Hand-over after the visit to the garden-machinery brand

They sell through specialist dealers, who set up each machine and repair it for years, and want a four-wheel-drive robotic lawn mower that also trims lawn edges. Their customers have steep, lumpy gardens where ordinary robots slip or get stuck. It is a premium product, 20,000 a year.

**The garden**
- Up to 3,000 m² cut twice a week by day, with no boundary wire, also beside trees and house walls.
- Slopes of 35°, and kerbs or roots of 50 mm.
- All four wheels stay down when one stands 100 mm above its mate and the other axle is level.
- It turns round inside a 1.8 m circle without tearing turf.

**The cut**
- 30 to 60 mm high, set by the mower itself.
- Main cut at least 200 mm wide. On one side it cuts to within 20 mm of a wall.

**The machine**
- At most 750 × 550 × 320 mm and 21 kg. One person lifts it.
- IP56: owners hose it down.
- It survives a 300 N knock on the nose or a front wheel, and a 150 N hand on the stop control or on the trimming side.
- IEC 60335-2-107 applies. Blades stop when it is lifted, tipped or hits something.
- Owners change blades, battery and a scuffed top cover with hand tools. Dealers change drive motors.

**What it must fit**
- The brand's 20 V, 6 Ah pack: 118 × 78 × 71 mm, 0.9 kg, 40 A.
- The brand's charging station, 5 A. Its tongue enters the front, centred 143 mm above the ground, 16 mm high and 68 mm across its two side contacts.

The maker has moulding, die casting, machining, presswork, welding, tube bending, coating and electronics assembly, and long-standing suppliers of motors, bearings, rubber and cables.

## Design

## What a 35° bank asks of the wheels

At the 21 kg limit the bank pulls with 21 × 9.81 × sin 35° = 118 N. The rear wheels have a radius of 102 mm and the front wheels 70 mm.

- **Drive:** 5.5 N m rated at each rear wheel and 3.3 N m at each front wheel give 2 × (5.5/0.102 + 3.3/0.070) = 202 N.
- **Holding:** spring brakes of 9 and 4.2 N m give 2 × (9/0.102 + 4.2/0.070) = 296 N. All four wheels need them. One braked axle carrying half the weight would need a grip of 2 × tan 35° = 1.4, which grass does not give.

The rear wheels have 40 W planetary gearmotors in the body. The front wheels have 30 W geared hub motors, because a steered wheel has no room for a shaft from the body.

## Turning, following the ground, reaching the wall

| Question | Chosen | Set aside, and why |
|---|---|---|
| Turning | Front wheels steered ±70° | Skid steering drags the tyres sideways and tears turf. A body that folds in the middle needs about 39° for the 1.8 m circle, and takes the room of the deck. |
| Uneven ground | Rear body rolls ±20° on a lengthwise pivot | A rigid frame lifts a wheel. Springs let the cutting height wander with the load. |
| Wall edge | Main disc plus a small edge disc at the right | One centred disc reaching as far would be 484 mm across, and the front and rear tyres leave 288 mm between them. One disc moved to the side cuts 219 mm instead of 352. |
| Deck height | One column on two guide rods | A parallelogram hangs several joints out in the wet grass. A column needs one round wiper seal. |
| Finding its way | Satellite receiver and stereo camera | Satellites alone are lost under trees and beside walls. |

With the inner wheel at 70°, the turning centre lies 460/tan 70° + 172 = 339 mm from the mower's middle. The outer front wheel then sweeps a radius of about 735 mm.

A 100 mm difference across the front track of 356 mm is a roll of 16°.

## Steering through a hollow kingpin

The motor's lead must reach a wheel that swings 140°, so it runs up a 12 mm bore in the kingpin. Turning a standing wheel takes about 0.8 × 46 N × 16.5 mm = 0.6 N m. The drive gives 3 N m through a 24/42-tooth pair.

A 300 N knock at axle height is the hard case:

- The wheel's middle is 6 mm outside the kingpin, so straight ahead a knock on its middle turns it with only 1.8 N m. At full lock it can strike 76 mm off the kingpin: 23 N m, against the drive's peak of 6 N m. Gear teeth and end stops have to be worked out for that.
- The bearings' middles are 30 mm apart, 182.5 and 212.5 mm above the ground. The lower one takes 300 × 142.5/30 = 1,425 N and the upper one 1,125 N. Both have static ratings of 2.3 kN or more.
- At the lower bearing the pin bends with 300 × 0.1125 = 34 N m. Its 20/12 mm section has a modulus of 684 mm³, so the stress is 49 MPa; stainless 303 yields at 190 MPa or more.

A die-cast plate closes each steering tower into a box and holds the upper bearing. The kingpin sinks 3 mm when its wheel hangs, and a magnet on it then leaves the lift switch.

## A pivot that is also the cable way

The pivot is a 30 mm stainless tube with a 24 mm bore, in three plain bushes with an O-ring. Battery leads, bus and panel lead run through it, so no cable shows outside. If the mower is held level by its rear grip, the front body, estimated at 12 kg and 0.25 m ahead, bends the tube with 29 N m: 19 MPa on 1,547 mm³.

## Two discs on one floating deck

The main blades reach 83.6 + 26 = 109.6 mm from their axis, the edge blades 46 + 26 = 72 mm. Across the track the cuts overlap by 12 mm. The edge disc cuts 5 mm higher, so the blades cannot meet. They swing on shoulder screws and give way to stones.

The edge cut ends 242 mm from the middle and the guard's outer face stands at 256 mm, which leaves a 14 mm strip.

A Tr8 × 2 screw lifts the deck through 50 mm. The deck weighs an estimated 3.4 kg, so it needs 33 N plus 8 N of seal drag, against 100 N rated. It only rests on the carriage, so at any but the highest cut a bump can push it up.

## Keeping water out, and stopping

Each body is a tub and a lid with a 3.4 mm sponge cord in a 2.3 mm groove. The top cover is a separate skin on four ball studs, so a scuffed one comes off without breaking a seal.

Stop button, bumper and wheel-lift switches conduct only while their magnets are present. A lost magnet or a broken lead therefore stops the mower.

## Pieces, materials, processes

At 20,000 a year moulds and dies pay for themselves, and machining is kept mainly for bearing seats and round parts.

| Family | Material | Process | What it asks of the shape |
|---|---|---|---|
| Tubs, deck plate and shrouds, rims | PP-GF30 | Injection moulding | Walls of about 3 mm, ribs, about 0.7° draft; steering seats bored afterwards |
| Outer covers, nose, fenders | ASA, for sunlight | Injection moulding | Mostly 2.5 mm skins, few side cores |
| Tyres | TPE | Moulded over the rim | Studs that leave four slides |
| Side guard | PP | Injection moulding | Side pins for two holes |
| Wheel arms, axle housings, pivot flanges, column head, motor carrier | Aluminium A380 | Die casting | Seats bored where a bearing, bush or tube sits |
| Kingpins, pivot tube | Stainless 303 | Turning | Seats cut in one chucking |
| Cutter hubs | Aluminium 6061-T6 | Turning | Pilot, seat and bore in one chucking |
| Lift column | Aluminium 6063-T6 | Extruded, sawn | Screw ports inside the wall |
| Steering gear and pinion | PA6-GF30; sintered steel | Moulding; sintering | Flats for drive |
| Blades; contacts | Stainless 420; phosphor bronze | Stamping | Flat strip; one bend |
| Seals and gaskets | EPDM foam | Moulded or die cut | Plain sections |

Motors, bearings, ball bushes, camera, receiver and battery are bought.

## Building and repairing it

Boards go into the front tub first, then steering and front wheels, pivot, rear body with its axles, lift and deck. The upper housing closes the front body. Camera, lamp and rain sensor have in-line plugs outside it, so they are fitted later. Discs, battery and hatch come last.

- **Blades:** one screw each.
- **Battery:** four hatch screws.
- **Front motor:** take off the rim, then the arm's cover, part the plug and undo four screws. The sealed body stays shut.
- **Rear motor:** the rear lid must come off to reach its plug, then wheel, hub and axle housing.

## Against the brief

| Target | Verdict |
|---|---|
| 3,000 m² twice a week | To be tested. At 0.35 m/s, the most that the bumper allows, one pass takes 10.9 h. At half the rated 21 A, a charge gives 34 min and takes 72 min to refill: about 68 h a week before lane overlap. Seven days of 12 h give 84 h, so 16 h of wet grass in a week use up the rest. Each tenth of the garden that it mows up and down slopes over 15° adds 2.5 h, as it runs down them at 0.2 m/s. |
| No wire, beside trees and walls | To be tested |
| 35° slope | Force met, 202 N against 118 N; grip to be tested. It takes tan 35° = 0.70, which wet grass will not give, so the mower stays in while the grass is wet. When rain starts, it leaves a bank at once and keeps off slopes over 15° on its way home, or waits where it is level. It may still slide if the rain catches it on a steep bank; how it senses that and stops its blades is still to be worked out. |
| 50 mm step | To be tested. The deck must be raised first: its skirt is 60 mm up at the highest cut and 10 mm at the lowest. |
| 100 mm wheel difference | Met, 16° of 20° |
| 1.8 m circle, turf unharmed | Circle met, 1.47 m; turf to be tested |
| Cut 30 to 60 mm | Met: main disc 20 to 70, edge disc 25 to 75 |
| 200 mm wide; 20 mm from a wall | Width met, 219 mm. The strip is 14 mm with the guard against the wall; whether the steering keeps within the other 6 mm is to be tested |
| Size | Met, 679 × 492 × 288 mm; 504 wide at full lock |
| 21 kg | Met, 18.8 kg |
| One-person lift | To be tested; the 185 N at the grip passes through the rear lid and its six screws |
| Battery and station | Pack and recess sizes met. The contacts stand 68 mm apart, just the tongue's width, so nothing presses them on it: their blades must be set inward. Docking to be tested |
| IP56; IEC 60335-2-107; blades stop when lifted, tipped or bumped | Missed for a bump on the side guard or on a front wheel, which does not stop the blades. At the rear only the grip senses lifting, so a switch must be added for a hand under a fender; the rest to be tested |
| 300 N knocks | Kingpin and bearings hold; steering gear at full lock open; the rest to be tested |
| 150 N hand | To be tested. On the trimmer it tilts the deck with 150 × 0.176 = 26 N m sideways and 150 × 0.104 = 16 N m lengthwise, most of it on two ball bushes, which may mark their rods; it must be compared with the bushes' static moment rating. |
| Owner and dealer service | Met with hand tools, by the steps above; the top cover pulls off |
| Premium cost | Not costed |

Trade-offs, of which I accept only the last:

- If every motor peaks at once, the mower draws 39.9 A from a 40 A pack and fuse. That leaves nothing for the tolerance of the drivers' limits, so the controller must also cap their sum.
- At the 0.57 m/s that its motors can give, the mower would carry 3.0 J. The bumper's springs take 0.9 J over its 18 mm, so the tyres would need a grip of about 0.65, and more once the switch's delay counts. The controller therefore holds it to 0.35 m/s, which is 1.29 J at 21 kg. If the delay uses up the first 9 mm, or 26 ms, the springs take 0.59 J over the rest, and on the level the tyres need a grip of 0.70/(21 × 9.81 × 0.009) = 0.38. Downhill they need more: tan 35° + 0.38/cos 35° = 1.16 on the steepest bank, which grass does not give. Down slopes over 15° the controller therefore holds it to 0.2 m/s. Tyres that can just hold the bank then leave the springs 0.42 J, and after the same 26 ms these can still take 0.75 J. Before release a test on dry grass, level and steep, must show that it stops within the 18 mm. On wet grass it would still run onto its stop, perhaps against a child's leg, so it stays in while the rain probes are wet and for three hours after. Whether that wait is long enough, and what it costs in mowing hours, is still to be tested. When rain catches it, it drives home at no more than 0.2 m/s, where the springs can take its 0.42 J, reckoned at 21 kg, on the level.
- A post that misses the nose and the front wheel meets the side guard, which has no switch. Camera and motor current must notice it. They may miss a leg, so before release the guard, which is screwed fast, must get a soft pressure strip across its front that stops blades and wheels. Three things have to be worked out: how the strip can give as far as the mower runs on, when the steered front wheel passes 9 mm before the inner fin; how a screwdriver still reaches the guard's two front screws; and how the strip's lead gets through the column to the main board. The front wheels and their towers have no bump switch either, as the bumper ends 108 mm from the middle. Camera and motor current may miss a leg there too, so before release a bump there must also stop blades and wheels; how has still to be worked out.
- The hatch screws cut their threads in plastic, which suits a yearly battery change but not a daily one.

The model does not yet have the pressure strip on the side guard, the switch for a hand under a rear fender, the charging contacts set inward, nor anything that senses a bump on a front wheel.

design.py (build123d, millimetres) builds the pieces and their assembly, and ends with product, the parts list, where each made piece names the folder of its shop programs. Its other words: bodies: what moves as one, the first standing still; joins: how the copies of a body hold; joints: a tree, each at 0 in the pose drawn; stops: copies that meet at the end of a range; couples: gears, screws, belts and cables; rolls: how it runs on the floor; springs: their two ends; cables: drawn only; order: each copy with the way it comes from, and how far; show: about six seconds of the product at work; along: threaded on before the wire is fixed; yearly: how many are made in a year; spec: the ratings, loads, sizes and flows of such a product; drives: what moves each axis. Part 1 of 5:

FILE: design.py
"""Four-wheel-drive robotic lawn mower with steered front wheels, a rolling rear body and an edge trimmer.

x forward, y to the mower's left, z up; the origin lies on the ground under the rear axle.
The shells of both bodies and of the deck are drawn in this frame, all other pieces about their own axis.
"""

import math

from build123d import *


SUB, SIDES = Mode.SUBTRACT, (1, -1)  # left, right

# ---- Mouldings and their screws
WALL, SKIN, DRAFT = 3, 2.5, 0.0125  # loaded walls, covers, and the rise of 0.7 degrees
CORNER_R, ROOT_R = 1.25, 0.6  # inside corners between walls, and the roots of ribs
BOSS, PILOT, CLEAR = 8, 3.1, 4.4  # for thread-forming screws 3.9
SMALL_BOSS, SMALL_PILOT, SMALL_CLEAR = 6, 2.3, 3.4  # for thread-forming screws 2.9

LEAD_HOLE, VENT_D = 12, 12  # for vents, and for slit grommets: a plug passes the hole before its grommet is laid round the lead
CONNECTOR = (9, 36)  # a mated pair of round in-line plugs, keyed and sealed
SEAT_GRIP, METAL_GRIP = 0.03, 0.01  # a seat in plastic, or in aluminium, is so much smaller in radius than the bearing or rod that it holds
STEP_LEAN = 4  # degrees: where a wall ends at a step of the parting line, so that the mould's halves shut there without rubbing
FOAM, FOAM_GAP = 3, 2.1  # gaskets of closed-cell EPDM, as cut and as squeezed

# ---- Axes
WHEELBASE, KINGPIN_Y, FRONT_WHEEL_Y, REAR_WHEEL_Y = 460, 172, 178, 201
REAR_R, FRONT_R = 102, 70  # over the studs
STEER_RANGE, ROLL_RANGE = 70, 20
PIVOT_Z = 169
CUT_HEIGHT, LIFT_STROKE = 70, 50  # the deck stands at its highest cut
MAIN_AXIS, EDGE_AXIS, TRIMMER_AXIS = (250, 0), (212, -170), (212, -176)

# ---- Front body
SEAM_Z, RIM_Z, FLOOR_Z, KEEL_Z = 200, 195, 141, 90
FRONT_X, BACK_X, BODY_Y, CHIN_Y = 496, 118, 122, 92
TOWER_R, TOWER_Z, TOWER_TOP, ARM_FLARE, ARM_RISE = 42, 186, 228, 12, 5
RAMP = (45, 112)  # the underside of a tower's arm falls to the floor between these distances from the kingpin
KEEL = (430, 490, -85, 85)
GROOVE, SEAL = (1.2, 4.4, 2.3), (1.25, 4.35, 3.4)  # from, to inside the rim, and height
CROWN, CROWN_Z = (126, 380, -92, 92), 262  # the raised middle of the upper housing
LID_EARS = [(175, 127.5), (235, 127.5), (290, 127.5), (130, 111), (501.5, 38)]
LID_WELLS, HOOD_SCREWS = [(68, 40), (100, 40)], [(156, 74), (258, 79)]  # the wells are placed from the kingpin, along its arm
LID_SKIRT, LID_SKIRT_ENDS, LID_BLEND = (0.3, 2.1, 222), (322, 51), 4  # gap to the tub, outside, and the height at which it runs out; x and y of its ends; round the roof's edge
FRONT_VENT = (160, 72)
NOSE_SCREW, NOSE_SEAT_X, NOSE_CABLE = (13, 143), 506, (0, 163)  # y, z
NOSE_LEADS = ((2.3, -1.4, 2.6), (-2.3, -1.4, 2.6), (0, 2.4, 2))  # place in the grommet and diameter: both contacts, bumper switch

# ---- White cover, hood and dome
RIDGE = (323, 101, 282)
COVER_FACETS = [(0.02, 0), (-0.185, 0), (0.02, -0.267), (-0.221, -0.205)]  # rise along x and y from the ridge
COVER_HALF = [(487, 78, 14), (372, 177, 30), (168, 177, 20), (82, 103, 14)]
COVER_EDGE = [(70, 276), (185, 241), (328, 241), (345, 247), (400, 248), (500, 242)]
HOOD_HALF = [(354, 171, 10), (172, 171, 20), (88, 101, 10)]
HOOD_EDGE = [(70, 262), (195, 224), (290, 224), (317, 195), (400, 195)]
TRAY_Z, TRAY_NOTCH = 271, (101, 54)
COVER_STUDS, COVER_SEAT_Z, COVER_POST = [(192, 146), (312, 148)], 249, (366, 50)
STUD_HOLE, STUD_NECK, STUD_THREAD, STUD_Z = 7, 4, 10, COVER_SEAT_Z + 3
DOME_AXIS, DOME_R, DOME_TOP = (200, 0), 66, 288
DOME_SCREW_R, DOME_SEAL, ANTENNA_SCREW, AERIAL_HOLE = 55, (125, 2), 38, (150, 0)
DOME_SPIGOT_R, DOME_GLAND, DOME_LEAD_IN = DOME_SEAL[0] / 2 + 0.1, (1.6, 2.4), (2, 18)  # depth and height of the O-ring's room; length and angle of the cone that leads it in (ISO 3601-2)
RAIN_PROBE, RAIN_PAD = (116, 56), (16, 20, 1.5)
RAIN_HOLE, RAIN_PLUG = (204, 105), (168, 105, 255.5)
CAP_R, CAP_HALF, CAP_LENGTH, CAP_STEP, CAP_HEIGHT, CAP_SCREW = 34, 25, 54, 20, 33, 27
CAP_OPENING, CAP_FOAM, CAP_REBATE = (-21, CAP_LENGTH + 20, -20.5, 20.5), 2, 1.3

# ---- Camera head, nose and bumper
CAMERA, CAMERA_TOP, CAMERA_SHELF = (456, 531, -49, 49), (472, 0, 258), 250
CAMERA_SCREW, CAMERA_BLEND = (464, 33), 3.5
CAMERA_HOLE, CAMERA_PLUGS = (481, -36), [(475.5, -3, 243.5), (486.5, -3, 243)]  # the in-line plugs of camera and lamp
CAMERA_LEADS = ((-1.8, 0, 3.5), (2.6, 0, 2))  # place in the grommet and diameter: camera, lamp
BEZEL_FOOT, BEZEL_LEAN, BEZEL = (510, 0, 185), 18, (46.4, 45.75, 55)
LAMP_WINDOW, LENS_WINDOW = (-26, 26, 6, 21), (-38, 38, 32, 50)
LENS_PITCH, MODULE_SCREW = 60, (16, 41)
NOSE_BACK, NOSE_CHEEK_X, NOSE_FRONT, NOSE = 494, 546, 549, (-85, 85, 88, 184)
NOSE_FRAME = (58, 169)  # half width and top of the frame round the recess
RECESS_MOUTH, RECESS, RECESS_X = (-50, 50, 128, 162), (-38, 38, 131, 155), 520
CONTACT_Y, CONTACT_T, CONTACT_W, CONTACT_HEEL, CONTACT_FOOT, CONTACT_BLADE, CONTACT_BEND = 27, 0.6, 14, 5, 7, 17, 1.2
CONTACT_SLEEVE, CONTACT_STACK = 6, (0.8, 0.8, 0.6, 2.4)  # the screw clamps metal only: sleeve, washer, ring terminal, wave washer and nut
BUMPER_BACK, BUMPER_FRONT, BUMPER_Y, BUMPER_Z, BUMPER_DIP = 526, 567, 108, (82, 122), (54, 40, 113)
BUMPER_POST, BUMPER_POST_D, BUMPER_TRAVEL, NOSE_STEP_X, SLEEVE_X, SPRING_SEAT_X = (62, 103), 9.6, 18, 525, 516, 558
BUMPER_RIBS = (-38, -16, 16, 38)  # a strut of the nose stands behind each
NOSE_STRUT_X, NOSE_PAD = 489.2, (60, 492.95)  # where they bear on the tub
BUMP_MAGNET, BUMP_SWITCH = (516, 0, 99), (518, 0, 104)  # the middles of their undersides
BUMPER_SPRING = dict(wire=1.4, outer=17, active_coils=5, free_length=38, fitted_length=SPRING_SEAT_X - NOSE_STEP_X)

# ---- Steering
MODULE, GEAR_TEETH, PINION_TEETH, GEAR_Z, GEAR_W = 1.5, 42, 24, 191, 8
PINION_W, PINION_BORE, PINION_CLIP = 7, (8.04, 3.02), (6, 12, 0.7)  # diameter and flat of the bore; DIN 6799
PINION_Z = GEAR_Z + GEAR_W - PINION_W
GEAR_CENTRES = MODULE * (GEAR_TEETH + PINION_TEETH) / 2
KINGPIN_BORE, KINGPIN_FLAT, KINGPIN_Z, KINGPIN_STEP_Z = 12, 8.7, (157, 170, 223), 205.5  # foot, collar, top; where the upper journal begins
KINGPIN_COLLAR, KINGPIN_PRESS, KINGPIN_PLAY, KINGPIN_GROOVE, KINGPIN_CHAMFER = 24, 0.04, 0.04, (16.2, 1.1), 1
KINGPIN_DOWEL, KINGPIN_DOWEL_Z = 3, 167.5
LOWER_BEARING, UPPER_BEARING, STEER_BEARING_Z = (20, 32, 7), (17, 30, 7), (179, 209)  # 6804, 6903
WHEEL_DROP, TOWER_BOSS_Z = 3, 171.5  # an unloaded wheel sinks so far, and its ring magnet leaves the lift switch
KINGPIN_CLIP_Z = STEER_BEARING_Z[1] + UPPER_BEARING[2] + WHEEL_DROP
LIFT_MAGNET, LIFT_SWITCH = (23, 17.1, KINGPIN_CLIP_Z + 1, KINGPIN_Z[2]), (25.5, 218.5)  # outside, bore, from and to; x of the screw, and z
STEER_LUG, STEER_LUG_ANGLE = (16, 25), 93  # radii of the end stops, and the tub's from the gear's: they meet at 75 degrees
PLATE_SCREW, PLATE_PEG, PEG_D, PLATE_RIM, STEER_MOTOR_PCD = (20, 33.5), (44, 36), 6, 12, 28
PEG_HOLE, PEG_SLOT = PEG_D + 0.02, 1.2  # one peg stands in a hole, the other in a slot that points at it and is so much longer
# ---- Wheel arm
COLLAR_R, COLLAR_Z, COLLAR_PANELS = 35, (145, 184), (67.5, 112.5, 157.5, 202.5, 247.5, 292.5)
COLLAR_DRAIN, COLLAR_DRAIN_R, COLLAR_DRAINS = 5, 22, (25, 90, 180, 270, 335)  # between the collar's ribs, and on both sides of the lead bush
LEG_X, LEG_HALF, LEG_SEAT_X, LEG_FLOOR_X, ARM_COVER_X, ARM_COVER_HALF = (37, 58), 22.5, 38.5, 42, 66, 26.5
LEG_FOOT_Z = 48
HUB_MOTOR_PCD, HUB_MOTOR_FLANGE, ARM_COVER_SCREW = 26, 35, (11, 130)
HUB_MOTOR_SEAT = KINGPIN_Y - FRONT_WHEEL_Y - LEG_SEAT_X  # from the wheel's middle
LEAD_WAY, LEAD_BUSH_X, HUB_PLUG = (10.2, 153.5), (13, 35), (58, 0, 106)  # width and height of the passage to the kingpin; the motor's in-line plug

# ---- Wheels: profiles are (radius, distance outward from the wheel's middle)
FRONT_RIM = [(48.6, 24, ROOT_R), (49, 28), (51.5, 28), (53, 24.5), (58.2, 22), (59, -33)]
FRONT_TREAD = [(61, -33), (64, -28), (64.5, 0), (64, 24), (57, 33), (49.4, 33)]
REAR_RIM = [(57, 19, CORNER_R), (62, 29), (76.5, 29), (77, 25.5, CORNER_R), (88, 25.5), (90.5, 23), (91.3, -29)]
REAR_TREAD = [(94.5, -29), (96, -27), (96.3, 0), (96, 26), (93, 29), (76.5, 29)]
FRONT_STUDS, REAR_STUDS = (20, 15, 7.5, 4), (32, 14.6, 9, 5)  # rows, pitch across, foot, tip
WHEEL_SCREWS, FRONT_SCREW_R, REAR_SCREW_R = 5, 42.5, 35
FRONT_CAP, REAR_CAP = (48, 17), (46, 16)  # radius, height

# ---- Pivot
PIVOT_D, PIVOT_BORE, PIVOT_X, PIVOT_PRESS, PIVOT_GROOVE = 30, 24, (76, 187), 0.04, (27.6, 1.6)
PIVOT_END_D, MIDDLE_BUSH_L, NUT_PLATE, SCREW_SEAL = 29, 25, (12, 36, 4), (5, 1.5)  # the tube's end passes the O-ring without touching it
PIVOT_BOSS, BUSH_D, BUSH_L, BUSH_FLANGE, PIVOT_CHAMFER, PIVOT_SEAL = 39, 32, 22, (37, 1), 1, (29.5, 1.3)
FLANGE, FLANGE_T, FLANGE_SCREW, PIVOT_SCREW = (-53, 53, -22, 22), 6.5, (46, 12), (5.3, 11.5)  # the last: hole and countersink for ISO 10642 M5
REAR_FRONT_X, HOUSING_END_X, STOP_R, STOP_PIN, STOP_SLEEVE = 103, 180.5, 31, 5, 9
BRACKET_FACE_X, PIVOT_CLIP_X = BACK_X - FLANGE_T - BUSH_FLANGE[1] - 0.2, HOUSING_END_X + BUSH_FLANGE[1] + 0.2
PIVOT_PLAY, STOP_PIN_HOLE = 0.06, STOP_PIN - 0.03
PIVOT_GASKET = (PIVOT_BOSS + 6.2, PIVOT_BOSS + 0.2)
BRACE_Y, BRACE_X, BRACE_TOP = [side * FLANGE_SCREW[0] + step for side in SIDES for step in (-8, 8)], 177, PIVOT_Z + 21  # ribs beside the flanges' screws

# ---- Rear body
REAR_BACK_X, REAR_Y, REAR_FLOOR_Z = -69, 92, 69
REAR_LID_HALF = [(109.5, 88, 10), (90, 108, 10), (-78, 108, 14), (-112, 68, 8)]
REAR_LID_EDGE, REAR_LID_Z, REAR_LID_RISE, REAR_LID_CHAMFER = [(-120, 182), (-20, 182), (10, 198), (120, 198)], 225.6, 4.5, 88
REAR_LID_CORNER = (104, REAR_LID_CHAMFER, 222)  # on the facet that clears the hood at full roll
REAR_EARS = [(75, 98.5), (-50, 98.5), (-75.5, 40)]
CONSOLE, CONSOLE_H, DISPLAY, KEY_X, KEY_PITCH = (-72, 68, -55, 55), 14, (-63, 18, -39, 39), -34, 18
WINDOW_T, KEY, SWITCH_H = 1.2, (12, 14), 5.2
CONSOLE_SCREWS, PANEL_HOLE, CONSOLE_DRAIN_Y = [(-52, 44), (10, 44)], (-15, -1, -34, 34), 25
DRY_ROOM, DRY_RADIUS, DRY_GASKET = (-60, 21.4, -50.2, 50.2), 8, (-1, 3)  # the wall round the panel board, and its gasket's insets
STOP, STOP_TOP = (24, 60, -35, 35), 24
STOP_HINGE, STOP_SWING, STOP_DOWEL, STOP_LUG_Y = (60.5, 5), 7, (3, 12), (27, 31)  # x and z of the axis, and degrees
STOP_POST, STOP_CEILING, STOP_MAGNET = (36, 24), STOP_TOP - 2, (34.5, -0.2, 10)
STOP_SPRING = dict(wire=0.6, outer=8, active_coils=9, free_length=30, fitted_length=STOP_CEILING)
PORT, PORT_Z, PORT_HOLE = (8, 56, 61, 87), 237, (24, 40, 69, 79)
FLAP_STUD, FLAP_STUD_D, FLAP_TAB = (16, 74), 4, (5, 12)  # the last: overhang and width
LIGHT_BAR, LIGHT_X = (-42, 42, 193, 203), -108.5
LID_NOTCH, NOTCH_LEADS, REAR_VENT = (52, 64, 209), [(55.5, 204.5), (60.5, 204.5)], (78, 68)  # from y, to y and top of the notch for the leads of grip and light
GRIP, GRIP_Z, GRIP_SCREW, GRIP_SWITCH = (-108.6, -99, -60, 60), (183.5, 187.5), (-102.8, 55), (-107.6, -99.6, -42, 42)
GRIP_WALL, GRIP_WALL_Y, GRIP_NOTCH = 2.6, GRIP_SCREW[1] - BOSS / 2 - 0.2, (196, 4)  # from boss to boss; floor and radius of the notch for the light's lead at each end
GRIP_PLAY, GRIP_RIB = 0.1, (1.6, 211)  # the wall's gap to the lid; thickness and tip of the rib behind it
BATTERY, BATTERY_Z, BAY = (-59, 59, -39, 39), (81, 152), (-41, 41, 79, 155)
HOLDER_FEET, HOLDER_FOOT_Z, HOLDER_TOP = [(-36, 51), (42, 51)], 84, 155.5
TERMINAL_X, TERMINAL_BLADES, HATCH_GASKET = BATTERY[1] + 8, (-15, -5, 5, 15), 6
HOLDER_GUIDE, STRAP = (10, 30, 125), (87, 102, 0.4, 16)  # x of a guide's ramp, and its lower edge; edges, thickness and loop of the pack's strap
SKIDS, SKID_H, REAR_SPRUE = range(-50, 51, 20), 7, (14, 10)
HATCH, HATCH_X, HATCH_SCREW, HATCH_FOOT_SCREW = (-87, 87, 66.6, 180), (-68, -79, -93), (56, 170), (-53, 62)
HATCH_PANEL, HATCH_SCOOP = (-65, 65, 95, 151), (45, (-90.6, 161), (-73, 178))  # the outline sunk into its face; half width and ramp of the room for the fingers

# ---- Rear axle: distances from the mower's middle
AXLE_CLOCK, DRUM_R, NECK_R = 15, 52, 30.5
AXLE_GASKET, AXLE_HOLE, AXLE_BRACE_X = (59, 49), 47, 36
NECK_Y, DISC_Y, MOTOR_FACE_Y, DRUM_Y, SNOUT_Y = 91, 118, 147, 160, 198.5
AXLE_SCREWS, FENDER_SCREWS = (14, 37), [(106, 0), (74, 13), (74, -13)]
WHEEL_BEARING, WHEEL_BEARING_Y, WHEEL_SEAT, SEAL_SLEEVE = (12, 28, 8), 183, 28.01, 16  # 6001, whose outer ring floats
GEARMOTOR_PCD, GEARMOTOR_PILOT, GEARMOTOR_L = 45, 25, 101
HUB_Y, HUB_BORE, SHAFT_D, SHAFT_FLAT, SHAFT_END = (199, 217), (12.02, 4.52), 15, 4.5, 218.5  # the shaft has two flats, and ends short of the hub
FENDER = [(98, 132, 8), (98, 200, 8), (20, 228, 60), (-42, 228, 6), (-42, 180, 6), (-14, 132, 8)]
FENDER_TOP, FENDER_R, FENDER_LIP, BRUSH_X = 232, 215, 10, -6
FENDER_GUSSETS, FENDER_GUSSET = (14, 36), [(130, 168), (139, 168), (158, 208), (212, 223), (212, 240), (130, 240)]  # x, and profile (y, z)
BRUSH_Z = FENDER_TOP - SKIN - ROOT_R

# ---- Deck
DECK = [(380, 120, 40), (340, 224, 36), (135, 224, 36), (122, 110, 40), (122, -251, 28), (305, -251, 36), (345, -150, 30), (380, -110, 30)]
SKIRT_Z, SHOULDER_Z, DECK_TOP, DECK_SEAM_Y, PLATE_Z = 60, 112, 136, -117, 100
PLATE_TOP = PLATE_Z + WALL
DECK_RIBS, DECK_RIB = (206, 244, 282), (18, 126, 174, 166)  # width, from y, to y, top
TRIMMER_R, TRIMMER_TOP, TRIMMER_CAP_R, TRIMMER_CAP_SCREW = 53, 163, 36, 21
TRIMMER_FLANKS, TRIMMER_END_Y = (9, 30), -122  # the drum widens toward the body, by these angles behind and in front
SHROUD_SCREWS = [(168, 188), (312, 188), (158, 60), (346, 70), (158, -90), (346, -85)]
PLATE_RIBS = [(200, (80, 100)), (118, (12, 168, 192, 348)), (150, (50, 130)), (205, (277,)), (160, (232,))]  # reach and angles
DRAINS = [(310, 40), (185, 30), (172, -40), (312, -50), (250, 150), (155, -195)]
CARRIER = [(300, 57, 8), (200, 57, 8), (168, -110, 30), (168, -210, 8), (278, -210, 8), (300, -110, 30)]
CARRIER_Z, CARRIER_RIBS, EDGE_PAD = (88, 98), [((226, 50), (180, -200)), ((276, 50), (248, -200))], 52  # tips of its ribs, and its underside
CARRIER_SCREWS, COLUMN_DRAIN = [(212, 45), (288, 45), (186, -100), (286, -100), (192, -200), (264, -200)], (277, 15)
TRIMMER_SCREWS, GUARD_SCREW = [(143, -140), (305, -140)], (200, -230)
GRILLE = [(292, -186, 3), (138, -186, 3), (138, -226, 6), (156, -251, 6), (292, -251, 3)]
GRILLE_Z, GRILLE_BAR, GRILLE_PITCH, GRILLE_POSTS = (62, 68), 3, 10, [(153, -230), (281, -229)]
GRILLE_SLOTS = [(141, 289)] * 3 + [(162, 272)] * 3  # from x, to x
GRILLE_SEATS = (PLATE_Z - WALL, PLATE_Z - 2 * WALL)  # the front post stands under the ledge of the side guard
GUARD_Y, GUARD_FRONT_X, GUARD_FINS, GUARD_LUGS, GUARD_LUG_Z = -256, 340, (-207, -168), [(304, -222), (316, -187)], 91
GUARD_BAR_X, GUARD_LEDGE_X = GUARD_FRONT_X - 2.4, 190
GUARD_SIDE = [(153, 62, 3), (360, 62, 4), (371, 96.5, 8), (371, 101, 6), (356, 115, 8), (203, 115, 14), (154, 83, 5)]
GUARD_FIN = [(338.2, 84, 1), (344, 60, 3), (366, 60, 4), (375, 88.5, 8), (375, 93, 6), (362, 104, 8), (339, 104, 2)]
# ---- Cutters
BLADE, BLADE_HOLE, BLADE_BEVEL = (35, 18, 0.8), (9, 6.2), 20
MAIN_MOTOR_SIZE, EDGE_MOTOR_SIZE = (52, 62), (45, 46)  # diameter, length
MAIN_DISC, EDGE_DISC = (97, 83.6, 0), (58, 46, 5)  # radius of the disc and of its blade pivots, and how much higher it cuts: cuts of 220 and 145, which overlap by 12
BLADE_INSERT = (7, 8, 10)  # across flats, length, flange
DISC_Z, DISC_SEAT_Z, DISC_PCD, MOTOR_PCD = 71.8, 82, 25, 34
CUTTER_HUB = dict(bore=8, pilot=14, pilot_h=2.5, flange=34, flange_h=6, boss=17, height=14, set_screw_z=10)
# ---- Lift
COLUMN_D, COLUMN_WALL, COLUMN_PORT_R, COLUMN_TOP, COLUMN_CABLE = 75, 2, 32, 226, (19, 121)  # the last: diameter and height of the cable hole
HEAD_SEAL, HEAD_H, WELL_Z = (71, 1.5), 24, 157
HEAD_RIB_Z = 10.5  # the head's ribs at its cable hole; they rise to its full height at the rods
HEAD_HOLE, HEAD_LEADS = 26, ((3.5, 7), (-5, 5))  # y and diameter of the main and the edge motor's lead
ROD_D, ROD_Y, ROD_Z, ROD_FLOAT = 10, 57, (135, 258), 0.4  # the right rod may shift so far in its sockets, and so lines up with the head
ROD_END_PLAY = 0.8  # over the rods, so that the lid always closes on its rim
BALL_BUSH, BALL_BUSH_SEAT = (19, 55), 19.05  # LM10LUU
SOCKET_Z = (COLUMN_TOP + HEAD_H - BALL_BUSH[1] - LIFT_STROKE, COLUMN_TOP + HEAD_H)  # the rods' sockets are the stops
SCREW_X, SCREW_LEAD, SCREW_JOURNAL, NUT_Z, PAD_Y, CARRIAGE_H = 66, 2, 6, 236, 20, 8
LIFT_MOTOR_Z, LIFT_EARS, HOME_SENSOR, HOME_Z = 153, [(-10, -21), (10, -21), (21, 18)], (48, -38), 158

# ---- Boards: size, holes and seats
BOARD_T = 1.6
MAIN_BOARD, MAIN_HOLES, MAIN_BOARD_AT = (104, 128), [(-46, 58), (-46, -58), (27, 42), (27, -42)], (398, 0, 158)
MAIN_FUSE, FUSE_PEG = (-25.4, -41.5), 2.4  # the holder of the 40 A fuse
DRIVE_BOARD, DRIVE_HOLES, DRIVE_BOARD_AT = (126, 43), [(x, y) for x in (-56, 56) for y in (-16.5, 16.5)], (246, 92, 154)
REAR_BOARD_X, REAR_BOARD_Z = 6, 160
MAIN_PLUGS = {"battery": (-29, -57), "right drive": (-3, -55), "right steering": (16, -55), "rear drive": (-27, 55), "left drive": (-3, 55), "left steering": (16, 55),
              "lift": (-47, 42), "receiver": (-47, 27), "rain": (-47, 15.5), "home": (-47, 5), "panel": (-47, -12.5), "radio": (-47, -31), "thermistor": (-47, -43),
              "left wheel": (38, 31), "computer": (47, 16), "bumper": (47, 0), "lamp": (47, -9), "charger": (45, -20), "right wheel": (38, -31)}
DRIVE_PLUGS = {"motor A": (-34, 14.5), "trunk": (0, 13.5), "motor B": (34, 14.5)}  # three sizes, so that no plug fits another socket
PANEL_PLUGS = {"usb": (-8, 26.5), "stop": (-8, 14.5), "grip": (-8, 3.5), "light": (-8, -5.5), "main": (-8, -21.5)}  # on its underside
PANEL_BOARD = [(18, -40, 2), (18, 40, 2), (-50, 40, 2), (-50, -40, 2)]
PANEL_HOLES, PANEL_BOARD_Z = [(x, y) for x in (-45, 13) for y in (-35, 35)], 3
COMPUTER_AT, COMPUTER_HOLES = (460, 0, 102), [(x, y) for x in (-17, 17) for y in (-50, 50)]
RADIO_AT, RADIO_HOLES = (161, -83, 154), [(0, -22), (0, 22)]


# ================================================================ Outlines, frames and features


def rise(degrees):
    return math.tan(math.radians(degrees))


def both(half):
    """A plan outline from its left half, which runs from the front to the rear."""
    return [*half, *((x, -y, r) for x, y, r in reversed(half))]


def pairs(*points):
    """Each point on the left, and then each on the right."""
    return [(x, side * y) for side in SIDES for x, y in points]


def beside(point):
    """A place (y, z) on an end wall and its mirror image."""
    return [(side * point[0], point[1]) for side in SIDES]


def circle_of(radius, count, start=0.0, centre=(0, 0)):
    turns = [math.radians(start + 360 * k / count) for k in range(count)]
    return [(centre[0] + radius * math.cos(t), centre[1] + radius * math.sin(t)) for t in turns]


def oblong(x0, x1, y0, y1, r):
    return [(x1, y0, r), (x1, y1, r), (x0, y1, r), (x0, y0, r)]


def within(frames, points):
    """The places of points (x, y) in each of the frames."""
    return [frame.location * Pos(x, y) for frame in frames for x, y in points]


AHEAD = Plane((0, 0, 0), x_dir=(0, 1, 0), z_dir=(1, 0, 0))  # sections (y, z), lofted along x
PIVOT = Plane((0, 0, PIVOT_Z), x_dir=(0, 1, 0), z_dir=(1, 0, 0))
TOWERS = [Plane((WHEELBASE, side * KINGPIN_Y, 0), x_dir=(-1, -side, 0), z_dir=(0, 0, 1)) for side in SIDES]  # x toward the body
CAPS = [Plane(tower.location * Pos(0, 0, TOWER_TOP) * Rot(0, -ARM_RISE, 0)) for tower in TOWERS]
ARMS = [Plane((WHEELBASE, side * KINGPIN_Y, 0), x_dir=(0, -side, 0), z_dir=(0, 0, 1)) for side in SIDES]  # x inboard
KINGPINS = [arm.rotated((0, 0, 180)) for arm in ARMS]  # x outboard
FRONT_WHEELS = [Plane((WHEELBASE, side * FRONT_WHEEL_Y, FRONT_R), x_dir=(0, 0, 1), z_dir=(0, side, 0)) for side in SIDES]
REAR_WHEELS = [Plane((0, side * REAR_WHEEL_Y, REAR_R), x_dir=(0, 0, 1), z_dir=(0, side, 0)) for side in SIDES]
AXLES = [Plane((0, 0, REAR_R), x_dir=(rise(AXLE_CLOCK), 0, 1), z_dir=(0, side, 0)) for side in SIDES]  # x up the fender bracket
PANEL = Plane((0, 0, REAR_LID_Z), x_dir=(1, 0, rise(REAR_LID_RISE)), z_dir=(-rise(REAR_LID_RISE), 0, 1))
FACE = Plane(BEZEL_FOOT, x_dir=(0, 1, 0), z_dir=(1, 0, -rise(BEZEL_LEAN)))
ROOF_PLUGS = [*(Plane(place, x_dir=(0, 1, 0), z_dir=(0, 0, 1)) for place in CAMERA_PLUGS), Plane(RAIN_PLUG)]  # x along the plug
HUB_PLUG_FRAME = Plane(HUB_PLUG, x_dir=(0, 0, 1), z_dir=(-1, 0, 0))

ARM_TIP = TOWER_R / math.sin(math.radians(ARM_FLARE)) / math.sqrt(2)  # where the flanks of a tower's arm would meet
TIP_X, TIP_Y = WHEELBASE + ARM_TIP, KINGPIN_Y + ARM_TIP
ARM_ROOT_X = TIP_X - (TIP_Y - BODY_Y) / rise(45 - ARM_FLARE)
FRONT_RIM_LINE = both([(FRONT_X, CHIN_Y, 10), (TIP_X - (TIP_Y - CHIN_Y) / rise(45 + ARM_FLARE), CHIN_Y, 4), (TIP_X, TIP_Y, TOWER_R),
                       (ARM_ROOT_X, BODY_Y, 20), (BACK_X + 32, BODY_Y, 20), (BACK_X, CHIN_Y, 20)])
CAP_LINE = both([(CAP_LENGTH + CAP_HALF, CAP_HALF, CAP_HALF - 0.5), (CAP_R * rise(20) + (CAP_R - CAP_HALF) / rise(40), CAP_HALF, 0.5), (CAP_R * rise(20), CAP_R, CAP_R - 0.5), (-CAP_R, CAP_R, CAP_R - 0.5)])
STOP_SWITCH = PANEL.from_local_coords((STOP_MAGNET[0], STOP_MAGNET[1] - 3.9, STOP_MAGNET[2] + 4.5))  # the top of the stop switch, in its turret
TRIMMER_REACH, TRIMMER_LEAN = TRIMMER_R / math.sin(math.radians(sum(TRIMMER_FLANKS) / 2)), (TRIMMER_FLANKS[1] - TRIMMER_FLANKS[0]) / 2
TRIMMER_TIP = circle_of(TRIMMER_REACH, 1, 270 - TRIMMER_LEAN, TRIMMER_AXIS)[0]  # where the drum's flanks would meet
TRIMMER_LINE = [*((TRIMMER_TIP[0] + (TRIMMER_END_Y - TRIMMER_TIP[1]) * rise(angle), TRIMMER_END_Y, 6) for angle in (TRIMMER_FLANKS[1], -TRIMMER_FLANKS[0])), (*TRIMMER_TIP, TRIMMER_R)]
BUMPER_LINE = [(BUMPER_Y, BUMPER_Z[0], 5), (BUMPER_Y, BUMPER_Z[1], 5), (BUMPER_DIP[0], BUMPER_Z[1], 4), (*BUMPER_DIP[1:], 6)]
BUMPER_LINE += [(-y, z, r) for y, z, r in reversed(BUMPER_LINE)]
REAR_RIM_LINE = both([(REAR_FRONT_X, REAR_Y, 16), (REAR_BACK_X, REAR_Y, 10)])
WELL_PLACES = within(TOWERS, pairs(*LID_WELLS))
FLANGE_POINTS = [(a * FLANGE_SCREW[0], b * FLANGE_SCREW[1]) for a in SIDES for b in SIDES]
AXLE_POINTS = [(a * AXLE_SCREWS[0], b * AXLE_SCREWS[1]) for a in SIDES for b in SIDES]
ROD_POINTS, ROD_PLACES, NUT_SCREWS = pairs((MAIN_AXIS[0], ROD_Y)), pairs((0, ROD_Y)), pairs((SCREW_X, 9))
PORT_POINTS = circle_of(COLUMN_PORT_R, 3, 90)
LIFT_EAR_POINTS = [(MAIN_AXIS[0] + SCREW_X + x, y) for x, y in LIFT_EARS]
DRIVE_POINTS = [(DRIVE_BOARD_AT[0] + x, side * DRIVE_BOARD_AT[1] + y) for side in SIDES for x, y in DRIVE_HOLES]
MAIN_POINTS = [(MAIN_BOARD_AT[0] + x, y) for x, y in MAIN_HOLES]
COMPUTER_POINTS = [(COMPUTER_AT[0] + x, y) for x, y in COMPUTER_HOLES]
RADIO_POINTS = [(RADIO_AT[0] + x, RADIO_AT[1] + y) for x, y in RADIO_HOLES]
DOME_POINTS = circle_of(DOME_SCREW_R, 3, 0, DOME_AXIS)
ANTENNA_POINTS = pairs((DOME_AXIS[0], ANTENNA_SCREW))
HOME_SCREW = (MAIN_AXIS[0] + HOME_SENSOR[0] + 9, HOME_SENSOR[1])
REAR_DRIVE_POINTS = [(REAR_BOARD_X + x, y) for x, y in DRIVE_HOLES]
TERMINAL_SCREWS = pairs((TERMINAL_X - 4, 8))
CONTACT_POINTS = beside((CONTACT_Y, NOSE_SCREW[1]))
HUB_MOTOR_POINTS = circle_of(HUB_MOTOR_PCD / 2, 4, 45, (0, FRONT_R))
GEARMOTOR_POINTS, STEER_MOTOR_POINTS, CUTTER_POINTS = (circle_of(d / 2, 4, 45) for d in (GEARMOTOR_PCD, STEER_MOTOR_PCD, MOTOR_PCD))
DISC_POINTS = circle_of(DISC_PCD / 2, 3, 60)
TRIMMER_CAP_POINTS = circle_of(TRIMMER_CAP_SCREW, 2, 45, TRIMMER_AXIS)
GUARD_LUG_PLACES = within([AHEAD], [(y, GUARD_LUG_Z) for _, y in GUARD_LUGS])


def outline(corners, inset=0.0, z=0.0):
    """The sketch through counter-clockwise corners (x, y, radius), drawn in by inset, at height z."""
    points, edges, arcs = [Vector(x, y, z) for x, y, _ in corners], [], []
    for before, here, after, (_, _, r) in zip(points[-1:] + points, points, points[1:] + points[:1], corners):
        a, b = (here - before).normalized(), (after - here).normalized()
        turn = math.atan2(a.cross(b).Z, a.dot(b))
        way, inward = math.copysign(1, turn), Vector(-a.Y - b.Y, a.X + b.X).normalized()
        tip, r = here + inward * (inset / math.cos(turn / 2)), max(r - way * inset, 0.3)
        run = r * math.tan(abs(turn) / 2)
        arcs.append((tip - a * run, tip + inward * (way * r * (1 / math.cos(turn / 2) - 1)), tip + b * run))
    for arc, following in zip(arcs, arcs[1:] + arcs[:1]):
        edges += [Edge.make_three_point_arc(*arc), Edge.make_line(arc[2], following[0])]
    return Face(Wire(edges))


def drafted(corners, *levels, mode=Mode.ADD, at=Plane.XY):
    """A ruled loft of one outline through levels (z, inset)."""
    loft([at * outline(corners, inset, z) for z, inset in levels], ruled=True, mode=mode)


def prism(corners, z0, z1, mode=Mode.ADD, at=Plane.XY):
    extrude(at * outline(corners, 0, z0), z1 - z0, dir=at.z_dir, mode=mode)


def turned(*profile, places=((0, 0),), mode=Mode.ADD):
    """A body of revolution through points (radius, z), at each of the places; a third number rounds that corner."""
    section = Face(Wire.make_polygon([(r, 0, z) for r, z, *_ in profile]))
    for r, z, blend in (point for point in profile if any(point[2:])):
        section = section.fillet_2d(blend, section.vertices().sort_by_distance((r, 0, z))[:1])
    with Locations(*places):
        add(Solid.revolve(section, 360, Axis.Z), mode=mode)


def sharp_edges(part, way):
    """The edges at which a solid's faces meet at more than 33 degrees: its inside corners (1), or its outside ones (-1)."""
    normals, found = {}, ShapeList()
    for face in part.faces():
        for edge in face.edges():
            normal = face.normal_at(edge @ 0.5)
            other = normals.setdefault(edge, normal)
            if normal.get_angle(other) > 33 and way * normal.cross(edge % 0.5).dot(other) > 0:
                found.append(edge)
    return found.sort_by(lambda edge: tuple(round(v, 2) for v in edge @ 0.5))


def round_corners(body, way, radius, where=lambda middle: True):
    """Rounds the inside corners of a moulding (1), or the edges of its hollow (-1), that have their middle there."""
    fillet([edge for edge in sharp_edges(body.part, way) if where(edge @ 0.5)], radius)


def posts(places, root, tip, d, mode=Mode.ADD, draft=DRAFT):
    """Bosses of diameter d at their tip, with draft toward the root."""
    turned((0, root), (d / 2 + abs(tip - root) * draft, root), (d / 2, tip), (0, tip), places=places, mode=mode)


def pilots(places, mouth, floor, d):
    """Cored holes of diameter d at their mouth, with half a degree of draft."""
    turned((0, mouth), (d / 2, mouth), (d / 2 - abs(floor - mouth) * 0.009, floor), (0, floor), places=places, mode=SUB)


def rounds(places, z0, z1, d, mode=Mode.ADD):
    turned((0, z0), (d / 2, z0), (d / 2, z1), (0, z1), places=places, mode=mode)


def holes(places, z0, z1, d):
    rounds(places, z0, z1, d, SUB)


def ribs(lines, root, tip, t=1.8, mode=Mode.ADD, draft=0.01):
    """Drafted ribs, each between two plan points and t thick at its tip."""
    walls, grow = [], abs(tip - root) * draft
    for a, b in lines:
        run = Vector(b) - Vector(a)
        ends = [[(-g, -t / 2 - g, z), (run.length + g, -t / 2 - g, z), (run.length + g, t / 2 + g, z), (-g, t / 2 + g, z)] for z, g in ((root, grow), (tip, 0))]
        walls.append(Solid.make_loft([Plane(a, x_dir=run, z_dir=(0, 0, 1)) * Wire.make_polygon(end) for end in ends], ruled=True))
    add(walls, mode=mode)


def spokes(r0, r1, angles, centre=(0, 0)):
    return [[circle_of(r, 1, angle, centre)[0] for r in (r0, r1)] for angle in angles]


def in_plan(frames, lines):
    """Lines between points (x, y) of upright frames, as lines of the mower's plan."""
    return [[tuple(frame.from_local_coords(point))[:2] for point in line] for frame in frames for line in lines]


def across(profile, y0, y1, mode=Mode.ADD, at=Plane.XY):
    """A side profile of points (x, z), extruded from y0 to y1."""
    face = Face(Wire.make_polygon([(x, y0, z) for x, z in profile]))
    extrude(at * face, y1 - y0, dir=at.y_dir, mode=mode)


def trim_below(edge):
    """Takes away what lies under a skirt's lower edge, given as points (x, z)."""
    across([*edge, (edge[-1][0], 0), (edge[0][0], 0)], -300, 300, SUB)


def facet(point, normal, inset=0.0):
    """Trims the body to a plane through point with this outward normal, and to its mirror image."""
    for side in SIDES if normal[1] else (1,):
        plane = Plane((point[0], side * point[1], point[2]), z_dir=(normal[0], side * normal[1], normal[2]))
        split(bisect_by=plane.offset(-inset), keep=Keep.BOTTOM)


def d_section(d, flat, z=0.0):
    """A round of diameter d with one flat, at that distance from the axis toward +x."""
    half = math.sqrt(d * d / 4 - flat * flat)
    a, b = (flat, half, z), (flat, -half, z)
    return Face(Wire([Edge.make_three_point_arc(a, (-d / 2, 0, z), b), Edge.make_line(b, a)]))


def double_d_section(d, flat, z=0.0):
    """A round with two flats opposite each other."""
    return (d_section(d, flat, z) & Rot(0, 0, 180) * d_section(d, flat, z)).face()


def hexagon(across_flats, centre=(0, 0)):
    return [(x, y, 0.3) for x, y in circle_of(across_flats / math.sqrt(3), 6, 0, centre)]


def gear_section(teeth, z=0.0, backlash=0.2):
    """Involute teeth of 20 degrees, the first on +x."""
    pitch = MODULE * teeth / 2
    base, tip, root = pitch * math.cos(math.radians(20)), pitch + MODULE, pitch - 1.25 * MODULE
    involute = lambda r: math.tan(a := math.acos(min(base / r, 1))) - a
    half = lambda r: (math.pi * MODULE - backlash) / (4 * pitch) + involute(pitch) - involute(r)
    point = lambda r, turn: (r * math.cos(turn), r * math.sin(turn), z)
    low, edges = max(base, root + 0.4), []
    for k in range(teeth):
        middle, step = 2 * math.pi * k / teeth, 2 * math.pi / teeth
        for way in SIDES:
            edges.append(Edge.make_three_point_arc(*(point(r, middle + way * half(r)) for r in (low, pitch, tip))))
        edges.append(Edge.make_line(point(tip, middle - half(tip)), point(tip, middle + half(tip))))
        edges.append(Edge.make_three_point_arc(point(low, middle + half(low)), point(root, middle + step / 2), point(low, middle + step - half(low))))
    return Face(Wire(edges))


def arc_slot(radius, sweep, width):
    point = lambda r, turn: Vector(r * math.cos(math.radians(turn)), r * math.sin(math.radians(turn)))
    out, inner, half = radius + width / 2, radius - width / 2, sweep / 2
    cap = lambda way: point(radius, way * half) + point(width / 2, way * (half + 90))
    arcs = [(point(out, -half), point(out, 0), point(out, half)), (point(out, half), cap(1), point(inner, half)),
            (point(inner, half), point(inner, 0), point(inner, -half)), (point(inner, -half), cap(-1), point(out, -half))]
    return Face(Wire([Edge.make_three_point_arc(*arc) for arc in arcs]))


def seal_rim(rim, floor_z):
    """Outer levels of a tub: chamfered foot, drafted wall and the flange that holds the seal."""
    drafted(rim, (floor_z, 7.5), (floor_z + 3, 3 + (RIM_Z - 6 - floor_z) * DRAFT), (RIM_Z - 3, 3), (RIM_Z, 0.1), (SEAM_Z, 0))


def seal_room(rim, floor_z):
    drafted(rim, (floor_z + WALL, 9), (floor_z + 4.5, 5.9 + (SEAM_Z - 4 - floor_z) * DRAFT), (SEAM_Z + 1, 5.9))


def band(rim, start, end, z0, z1):
    """A ring that follows a rim between two insets."""
    with BuildPart() as ring:
        extrude(outline(rim, start, z0), z1 - z0, dir=(0, 0, 1))
        extrude(outline(rim, end, z0), z1 - z0, dir=(0, 0, 1), mode=SUB)
    return ring.part


def ears(points, root, tip, reach=6.0, cored=False):
    """Screw lugs outside a rim; each reaches toward the wall beside it, a tall one on two webs."""
    lug, lugs = [(reach + 1, -4.5, 0.5), (reach + 1, 4.5, 0.5), (-4.5, 4.5, 4.3), (-4.5, -4.5, 4.3)], []
    for x, y in points:
        inward = (-1, 0, 0) if x > FRONT_X else (1, 0, 0) if x < REAR_BACK_X else (1, -math.copysign(1, y), 0) if BACK_X < x < BACK_X + 32 else (0, -y, 0)
        lugs.append(Plane((x, y, 0), x_dir=inward, z_dir=(0, 0, 1)).location)
    body = Solid.make_loft([outline(lug, abs(z - root) * DRAFT, z).outer_wire() for z in (root, tip)], ruled=True)
    if cored:
        body -= Solid.make_loft([outline(oblong(3.6, reach - 0.8, -2.4, 2.4, 0.6), -abs(z - root) * DRAFT, z).outer_wire() for z in (root, tip)], ruled=True)
    with Locations(*lugs):
        add(body)


def pivot_pads(face_x, wall_x):
    """Four pads for a pivot flange on an end wall, their screw holes with a seat for an O-ring, and the gasket's seat round the opening for its boss."""
    way, places = math.copysign(1, wall_x - face_x), within([PIVOT], FLANGE_POINTS)
    posts(places, wall_x + way, face_x, 11.5)
    posts([PIVOT.location], wall_x + way, face_x + way * FOAM_GAP, PIVOT_BOSS + 6.5)
    posts(places, face_x - way, face_x + 9 * way, PIVOT_SCREW[0], SUB)
    holes(places, face_x - way, face_x + way * 0.8 * SCREW_SEAL[1], SCREW_SEAL[0] + 2 * SCREW_SEAL[1] + 0.6)
    posts([PIVOT.location], face_x - way, face_x + 9 * way, PIVOT_BOSS + 1, SUB)


def plug_fork(frame, root):
    """Two jaws that rise from z = root of a frame and squeeze an in-line plug that lies along its x."""
    half = CONNECTOR[0] / 2 - 0.15
    for side in SIDES:
        drafted(oblong(-7, 7, *sorted((side * half, side * (half + 1.4))), 0.5), (root, -0.08), (2.5, 0.05), at=frame)


# ================================================================ Front body


def tower_undersides(inset):
    top, bend = TOWER_Z + inset, 0.3 * inset
    for tower in TOWERS:
        across([(-60, top), (RAMP[0] + bend, top), (RAMP[1] + bend, FLOOR_Z - 1 + inset), (-60, FLOOR_Z - 1 + inset)], -160, 160, SUB, tower)

def rod_sockets(mouth, floor, play):
    """A round socket for the left guide rod and an oblong one for the right, each with a lead-in."""
    way = math.copysign(1, floor - mouth)
    (left, (x, y)), r = ROD_POINTS, ROD_D / 2
    turned((0, mouth - way), (r + 1.5, mouth - way), (r + play, mouth + way / 2), (r + min(play, 0.02), floor), (0, floor), places=[left], mode=SUB)
    drafted(oblong(x - r, x + r, y - r - ROD_FLOAT, y + r + ROD_FLOAT, r - 0.5), (mouth - way, -1.5), (mouth + way / 2, -0.12), (floor, -0.02), mode=SUB)


def make_front_tub(side_cores=True, machined=True):
    """The front chassis: keel, tower arms with the lower steering bearings and the pegs of the steering plates, lift well, braces of the pivot and the seats of the boards."""
    floor, kingpins = FLOOR_Z + WALL, within(TOWERS, [(0, 0)])
    screws, pegs = within(TOWERS, pairs(PLATE_SCREW)), within(TOWERS, pairs(PLATE_PEG))
    boards = [(DRIVE_POINTS + RADIO_POINTS, DRIVE_BOARD_AT[2]), (MAIN_POINTS, MAIN_BOARD_AT[2]), (LIFT_EAR_POINTS, LIFT_MOTOR_Z), ([HOME_SCREW], HOME_Z)]
    with BuildPart() as room:
        seal_room(FRONT_RIM_LINE, FLOOR_Z)
        tower_undersides(WALL)
        drafted(oblong(*KEEL, 12), (KEEL_Z + WALL, 6), (KEEL_Z + 5, 4.2), (TOWER_Z + 5, WALL))
        round_corners(room, -1, CORNER_R, lambda p: p.Z < SEAM_Z)
        posts(screws + pegs + WELL_PLACES, FLOOR_Z, SEAM_Z, BOSS, SUB)
        for places, top in boards:
            posts(places, FLOOR_Z, top, SMALL_BOSS, SUB)
        posts(COMPUTER_POINTS, KEEL_Z, COMPUTER_AT[2], SMALL_BOSS, SUB)
        posts([MAIN_AXIS], FLOOR_Z, WELL_Z, COLUMN_D + 13, SUB)
        posts(ROD_POINTS, FLOOR_Z, SOCKET_Z[0], ROD_D + 6, SUB)
        inner, outer = BRACE_Y[:2]
        ribs([((BACK_X, y), (BRACE_X, y)) for y in BRACE_Y], FLOOR_Z, BRACE_TOP, mode=SUB)
        ribs([((BRACE_X, side * (outer - 0.3)), (BRACE_X, side * BODY_Y)) for side in SIDES], FLOOR_Z, PIVOT_Z + 2, 2, SUB)
        bosses = [PLATE_SCREW, PLATE_PEG, *LID_WELLS]
        ties = [*zip(bosses, bosses[1:]), *(((x, y), (x, TOWER_R + x * rise(ARM_FLARE) - 2)) for x, y in bosses[:2])]
        ribs(in_plan(TOWERS, [[(x, side * y) for x, y in tie] for tie in ties for side in SIDES]), FLOOR_Z, SEAM_Z - 1, 2, SUB)
        ribs(in_plan(KINGPINS, spokes(*STEER_LUG, (STEER_LUG_ANGLE, -STEER_LUG_ANGLE))), TOWER_Z, GEAR_Z + 2, 5, SUB)
        ribs([((346, y), (KEEL[0] - 2, y)) for y in (-30, 0, 30)], FLOOR_Z, floor + 7, mode=SUB)
        round_corners(room, -1, ROOT_R, lambda p: p.Z < SEAM_Z - 0.5)
        ribs([((BACK_X, y), (BACK_X + 10, y)) for y in (FLANGE_SCREW[0], -FLANGE_SCREW[0])], FLOOR_Z, PIVOT_Z - NUT_PLATE[1] / 2, mode=SUB)  # the nut plates stand on these
        ribs([line for side in SIDES for line in (((BRACE_X - 3, side * inner), (MAIN_AXIS[0] - 20, side * inner)), ((BRACE_X, side * inner), (BRACE_X, side * outer)))], FLOOR_Z, floor + 7, 1.9, SUB)
    with BuildPart() as tub:
        seal_rim(FRONT_RIM_LINE, FLOOR_Z)
        tower_undersides(0)
        drafted(oblong(*KEEL, 12), (KEEL_Z, 5), (KEEL_Z + 4, 1.2), (TOWER_Z + 2, 0))
        posts(kingpins, TOWER_Z + 1, TOWER_BOSS_Z, LOWER_BEARING[1] + 6)
        posts(ROD_POINTS, FLOOR_Z + 1, ROD_Z[0] - SKIN, ROD_D + 6)
        round_corners(tub, 1, CORNER_R, lambda p: abs(p.Z - TOWER_Z) > 0.5 or abs(p.Y) > CHIN_Y)
        ears(pairs(*LID_EARS), SEAM_Z, SEAM_Z - 13, cored=True)
        add(room.part, mode=SUB)
        add(band(FRONT_RIM_LINE, *GROOVE[:2], SEAM_Z - GROOVE[2], SEAM_Z + 1), mode=SUB)
        turned((0, SEAM_Z), (PEG_D / 2, SEAM_Z), (PEG_D / 2, SEAM_Z + WALL), (PEG_D / 2 - 0.6, SEAM_Z + WALL + 1), (0, SEAM_Z + WALL + 1), places=pegs)
        seat, mouth, top = LOWER_BEARING[1] / 2 - SEAT_GRIP, TOWER_BOSS_Z - 0.5, STEER_BEARING_Z[0] + LOWER_BEARING[2]
        turned((0, mouth), (seat + 1, mouth), (seat - 0.25, mouth + 1.25), (seat - 0.4, top), (14, top), (13.9, 190), (0, 190), places=kingpins, mode=SUB)
        if machined:
            holes(kingpins, mouth, top, 2 * seat)
        column = COLUMN_D / 2
        turned((0, FLOOR_Z - 1), (column + 1, FLOOR_Z - 1), (column + 1.1, floor + 1), (column + 3.6, floor + 1), (column + 3.6, 152), (column + 4.6, 158), (0, 158), places=[MAIN_AXIS], mode=SUB)
        rod_sockets(SOCKET_Z[0], ROD_Z[0], -SEAT_GRIP)
        pilots(screws, SEAM_Z, TOWER_Z + 2, PILOT)
        pilots(pegs, SEAM_Z + WALL + 1, TOWER_Z + 4, SMALL_PILOT)
        pilots(WELL_PLACES + pairs(*LID_EARS), SEAM_Z, SEAM_Z - 15, PILOT)
        posts(WELL_PLACES, FLOOR_Z - 1, SEAM_Z - 17.5, 4.4, SUB)  # these tall bosses are cored from below
        for places, top in boards:
            pilots(places, top, floor - 0.5, SMALL_PILOT)
        pilots(COMPUTER_POINTS, COMPUTER_AT[2], KEEL_Z + 2.5, SMALL_PILOT)
        holes([FRONT_VENT], FLOOR_Z - 1, floor + 1, VENT_D)
        if side_cores:
            pivot_pads(BACK_X, BACK_X + 3.5)
            posts(within([AHEAD], beside(NOSE_SCREW)), KEEL[1] - 2, NOSE_SEAT_X, BOSS)
            pilots(within([AHEAD], beside(NOSE_SCREW)), NOSE_SEAT_X, KEEL[1] - 2, PILOT)
            holes(within([AHEAD], [NOSE_CABLE]), KEEL[1] - 6, FRONT_X, LEAD_HOLE)
    return tub.part


def rim_seal(rim):
    with BuildPart() as seal:
        add(band(rim, *SEAL[:2], SEAM_Z - GROOVE[2], SEAM_Z - GROOVE[2] + SEAL[2]))
    return seal.part


def make_front_seal():
    return rim_seal(FRONT_RIM_LINE)


def upper_form(inset):
    slope = rise(ARM_RISE) / math.sqrt(2)
    with BuildPart() as lid:
        drafted(FRONT_RIM_LINE, (SEAM_Z - bool(inset), inset), (CROWN_Z + 3, inset + 0.8))
        facet((WHEELBASE, KINGPIN_Y, TOWER_TOP), (slope, slope, 1), inset)
        roof = [edge for edge in lid.edges() if edge.bounding_box().min.Z > SEAM_Z + 5 and edge.bounding_box().size.Y + abs(edge.center().Y) > 1]
        fillet(roof, LID_BLEND - 0.8 * inset)
        drafted(oblong(*CROWN, 30), (TOWER_TOP, inset), (CROWN_Z - 4 - inset / 2, inset + 1), (CROWN_Z - inset, inset / 2 + 5))
    return lid.part


def lid_skirt():
    """Laps over the tub's rim round both arms: it stiffens the lid there, and keeps spray off the seal."""
    (gap, outside, top), (x, y) = LID_SKIRT, LID_SKIRT_ENDS
    with BuildPart() as reach:
        for side in SIDES:
            drafted(oblong(x, 600, *sorted((side * y, side * 300)), 1.5), (TOWER_Z, (SEAM_Z - TOWER_Z) * rise(STEP_LEAN)), (SEAM_Z, 0), (top, 0.3))
    with BuildPart() as skirt:
        drafted(FRONT_RIM_LINE, (TOWER_Z, -outside), (SEAM_Z + 1, 0.2 - outside), (top, 1))
        drafted(FRONT_RIM_LINE, (TOWER_Z, -gap - 0.15), (SEAM_Z, -gap), mode=SUB)
        add(reach.part, mode=Mode.INTERSECT)
    return skirt.part


def make_upper_housing():
    """The sealed lid of the front body, with the roofs of both tower arms; four wells in each arm stand on its steering plate."""
    ceiling, screw, plate = CROWN_Z - WALL, [(MAIN_AXIS[0] + SCREW_X, 0)], SEAM_Z + WALL
    with BuildPart() as room:
        add(upper_form(WALL))
        round_corners(room, -1, CORNER_R, lambda p: p.Z > SEAM_Z)
        posts(WELL_PLACES, CROWN_Z, plate, 13.5, SUB)
        posts(ROD_POINTS, CROWN_Z, SOCKET_Z[1], ROD_D + 6, SUB)
        posts(screw, CROWN_Z, SOCKET_Z[1] + 0.3, SCREW_JOURNAL + 5, SUB)
        posts(pairs(*HOOD_SCREWS) + ANTENNA_POINTS, CROWN_Z, CROWN_Z - 13, BOSS, SUB)
        for cap in CAPS:
            drafted(CAP_LINE, (0, -2), (-WALL - CAP_REBATE, 0), mode=SUB, at=cap)
        round_corners(room, -1, ROOT_R, lambda p: p.Z > SEAM_Z)
    with BuildPart() as housing:
        add([upper_form(0), *lid_skirt().solids()])
        round_corners(housing, 1, CORNER_R, lambda p: p.Z > TOWER_TOP)
        ears(pairs(*LID_EARS), SEAM_Z, SEAM_Z + 4)
        posts(pairs(CAMERA_SCREW), TOWER_TOP, CAMERA_SHELF - SKIN, SMALL_BOSS)
        ring, ledge = DOME_SPIGOT_R, CROWN_Z + DOME_LEAD_IN[0]  # the dome's O-ring lies on this ledge, behind the lead-in
        turned((ring - 2, CROWN_Z - 1), (ring + 1.3, CROWN_Z - 1), (ring + 1.2, ledge), (ring, ledge), (ring - 0.05, ledge + 4), (ring - 0.35, ledge + 5), (ring - 1.9, ledge + 5), places=[DOME_AXIS])
        for frame in ROOF_PLUGS:
            plug_fork(frame, -CONNECTOR[0])
        add(room.part, mode=SUB)
        posts(WELL_PLACES, CROWN_Z, plate + 4, 8.5, SUB)
        holes(WELL_PLACES + pairs(*LID_EARS), SEAM_Z - 1, plate + 5, CLEAR)
        rod_sockets(SOCKET_Z[1], ROD_Z[1] + ROD_END_PLAY, 0.1)
        journal = SCREW_JOURNAL / 2 + 0.1
        turned((0, SOCKET_Z[1]), (journal + 0.8, SOCKET_Z[1]), (journal + 0.07, SOCKET_Z[1] + 1), (journal, ceiling - 0.8), (0, ceiling - 0.8), places=screw, mode=SUB)
        pilots(pairs(*HOOD_SCREWS), CROWN_Z, CROWN_Z - 11.2, PILOT)
        pilots(ANTENNA_POINTS, CROWN_Z, CROWN_Z - 11, SMALL_PILOT)
        pilots(pairs(CAMERA_SCREW), CAMERA_SHELF - SKIN, TOWER_TOP + 7, SMALL_PILOT)
        holes(DOME_POINTS, ceiling - 1, CROWN_Z + 1, SMALL_CLEAR)
        holes([AERIAL_HOLE, RAIN_HOLE, CAMERA_HOLE], TOWER_TOP, CROWN_Z + 1, LEAD_HOLE)
        for tower, cap in zip(TOWERS, CAPS):
            drafted(CAP_LINE, (-CAP_REBATE, 1.15), (0.5, 0.9), mode=SUB, at=cap)  # rebate of the cap's gasket
            drafted(oblong(*CAP_OPENING, 20), (TOWER_TOP - 8, 0.3), (TOWER_TOP + 12, 0), mode=SUB, at=tower)
        holes(within(TOWERS, pairs((0.25, CAP_SCREW))), TOWER_TOP - 6, TOWER_TOP + 2, 3.8)
    return housing.part


def tower_cap_form(inset):
    z0 = -bool(inset)
    turned((0, z0), (CAP_R - inset, z0), (CAP_R - 0.6 - inset, CAP_STEP - 3 - inset / 2), (CAP_R - 1.6 - inset * 0.8, CAP_STEP - 0.9 - inset * 0.8), (CAP_R - 4 - inset / 2, CAP_STEP - inset), (0, CAP_STEP - inset))
    drafted(oblong(-CAP_HALF, CAP_LENGTH + CAP_HALF, -CAP_HALF, CAP_HALF, CAP_HALF - 0.5), (z0, inset), (CAP_HEIGHT - 2 - inset / 2, inset + 0.6), (CAP_HEIGHT - inset, inset / 2 + 2.4))


def make_tower_cap():
    """Covers the steering motor and the loop of the wheel's lead."""
    with BuildPart() as room:
        tower_cap_form(SKIN)
        round_corners(room, -1, ROOT_R, lambda p: p.Z > 0)
    with BuildPart() as cap:
        tower_cap_form(0)
        round_corners(cap, 1, ROOT_R)
        add(room.part, mode=SUB)
        posts(pairs((0, CAP_SCREW)), CAP_STEP - 2, -CAP_REBATE, SMALL_BOSS - 0.2)
        pilots(pairs((0, CAP_SCREW)), -CAP_REBATE, 10, SMALL_PILOT)
    return cap.part


def make_tower_gasket():
    with BuildPart() as gasket:
        extrude(outline(CAP_LINE, 1.3), CAP_FOAM, dir=(0, 0, 1))
        prism(oblong(*CAP_OPENING, 20), 0, CAP_FOAM, SUB)
        holes(pairs((0, CAP_SCREW)), 0, CAP_FOAM, SMALL_BOSS)
    return gasket.part


def cover_roof(inset):
    for rise_x, rise_y in COVER_FACETS:
        facet(RIDGE, (-rise_x, -rise_y, 1), inset)
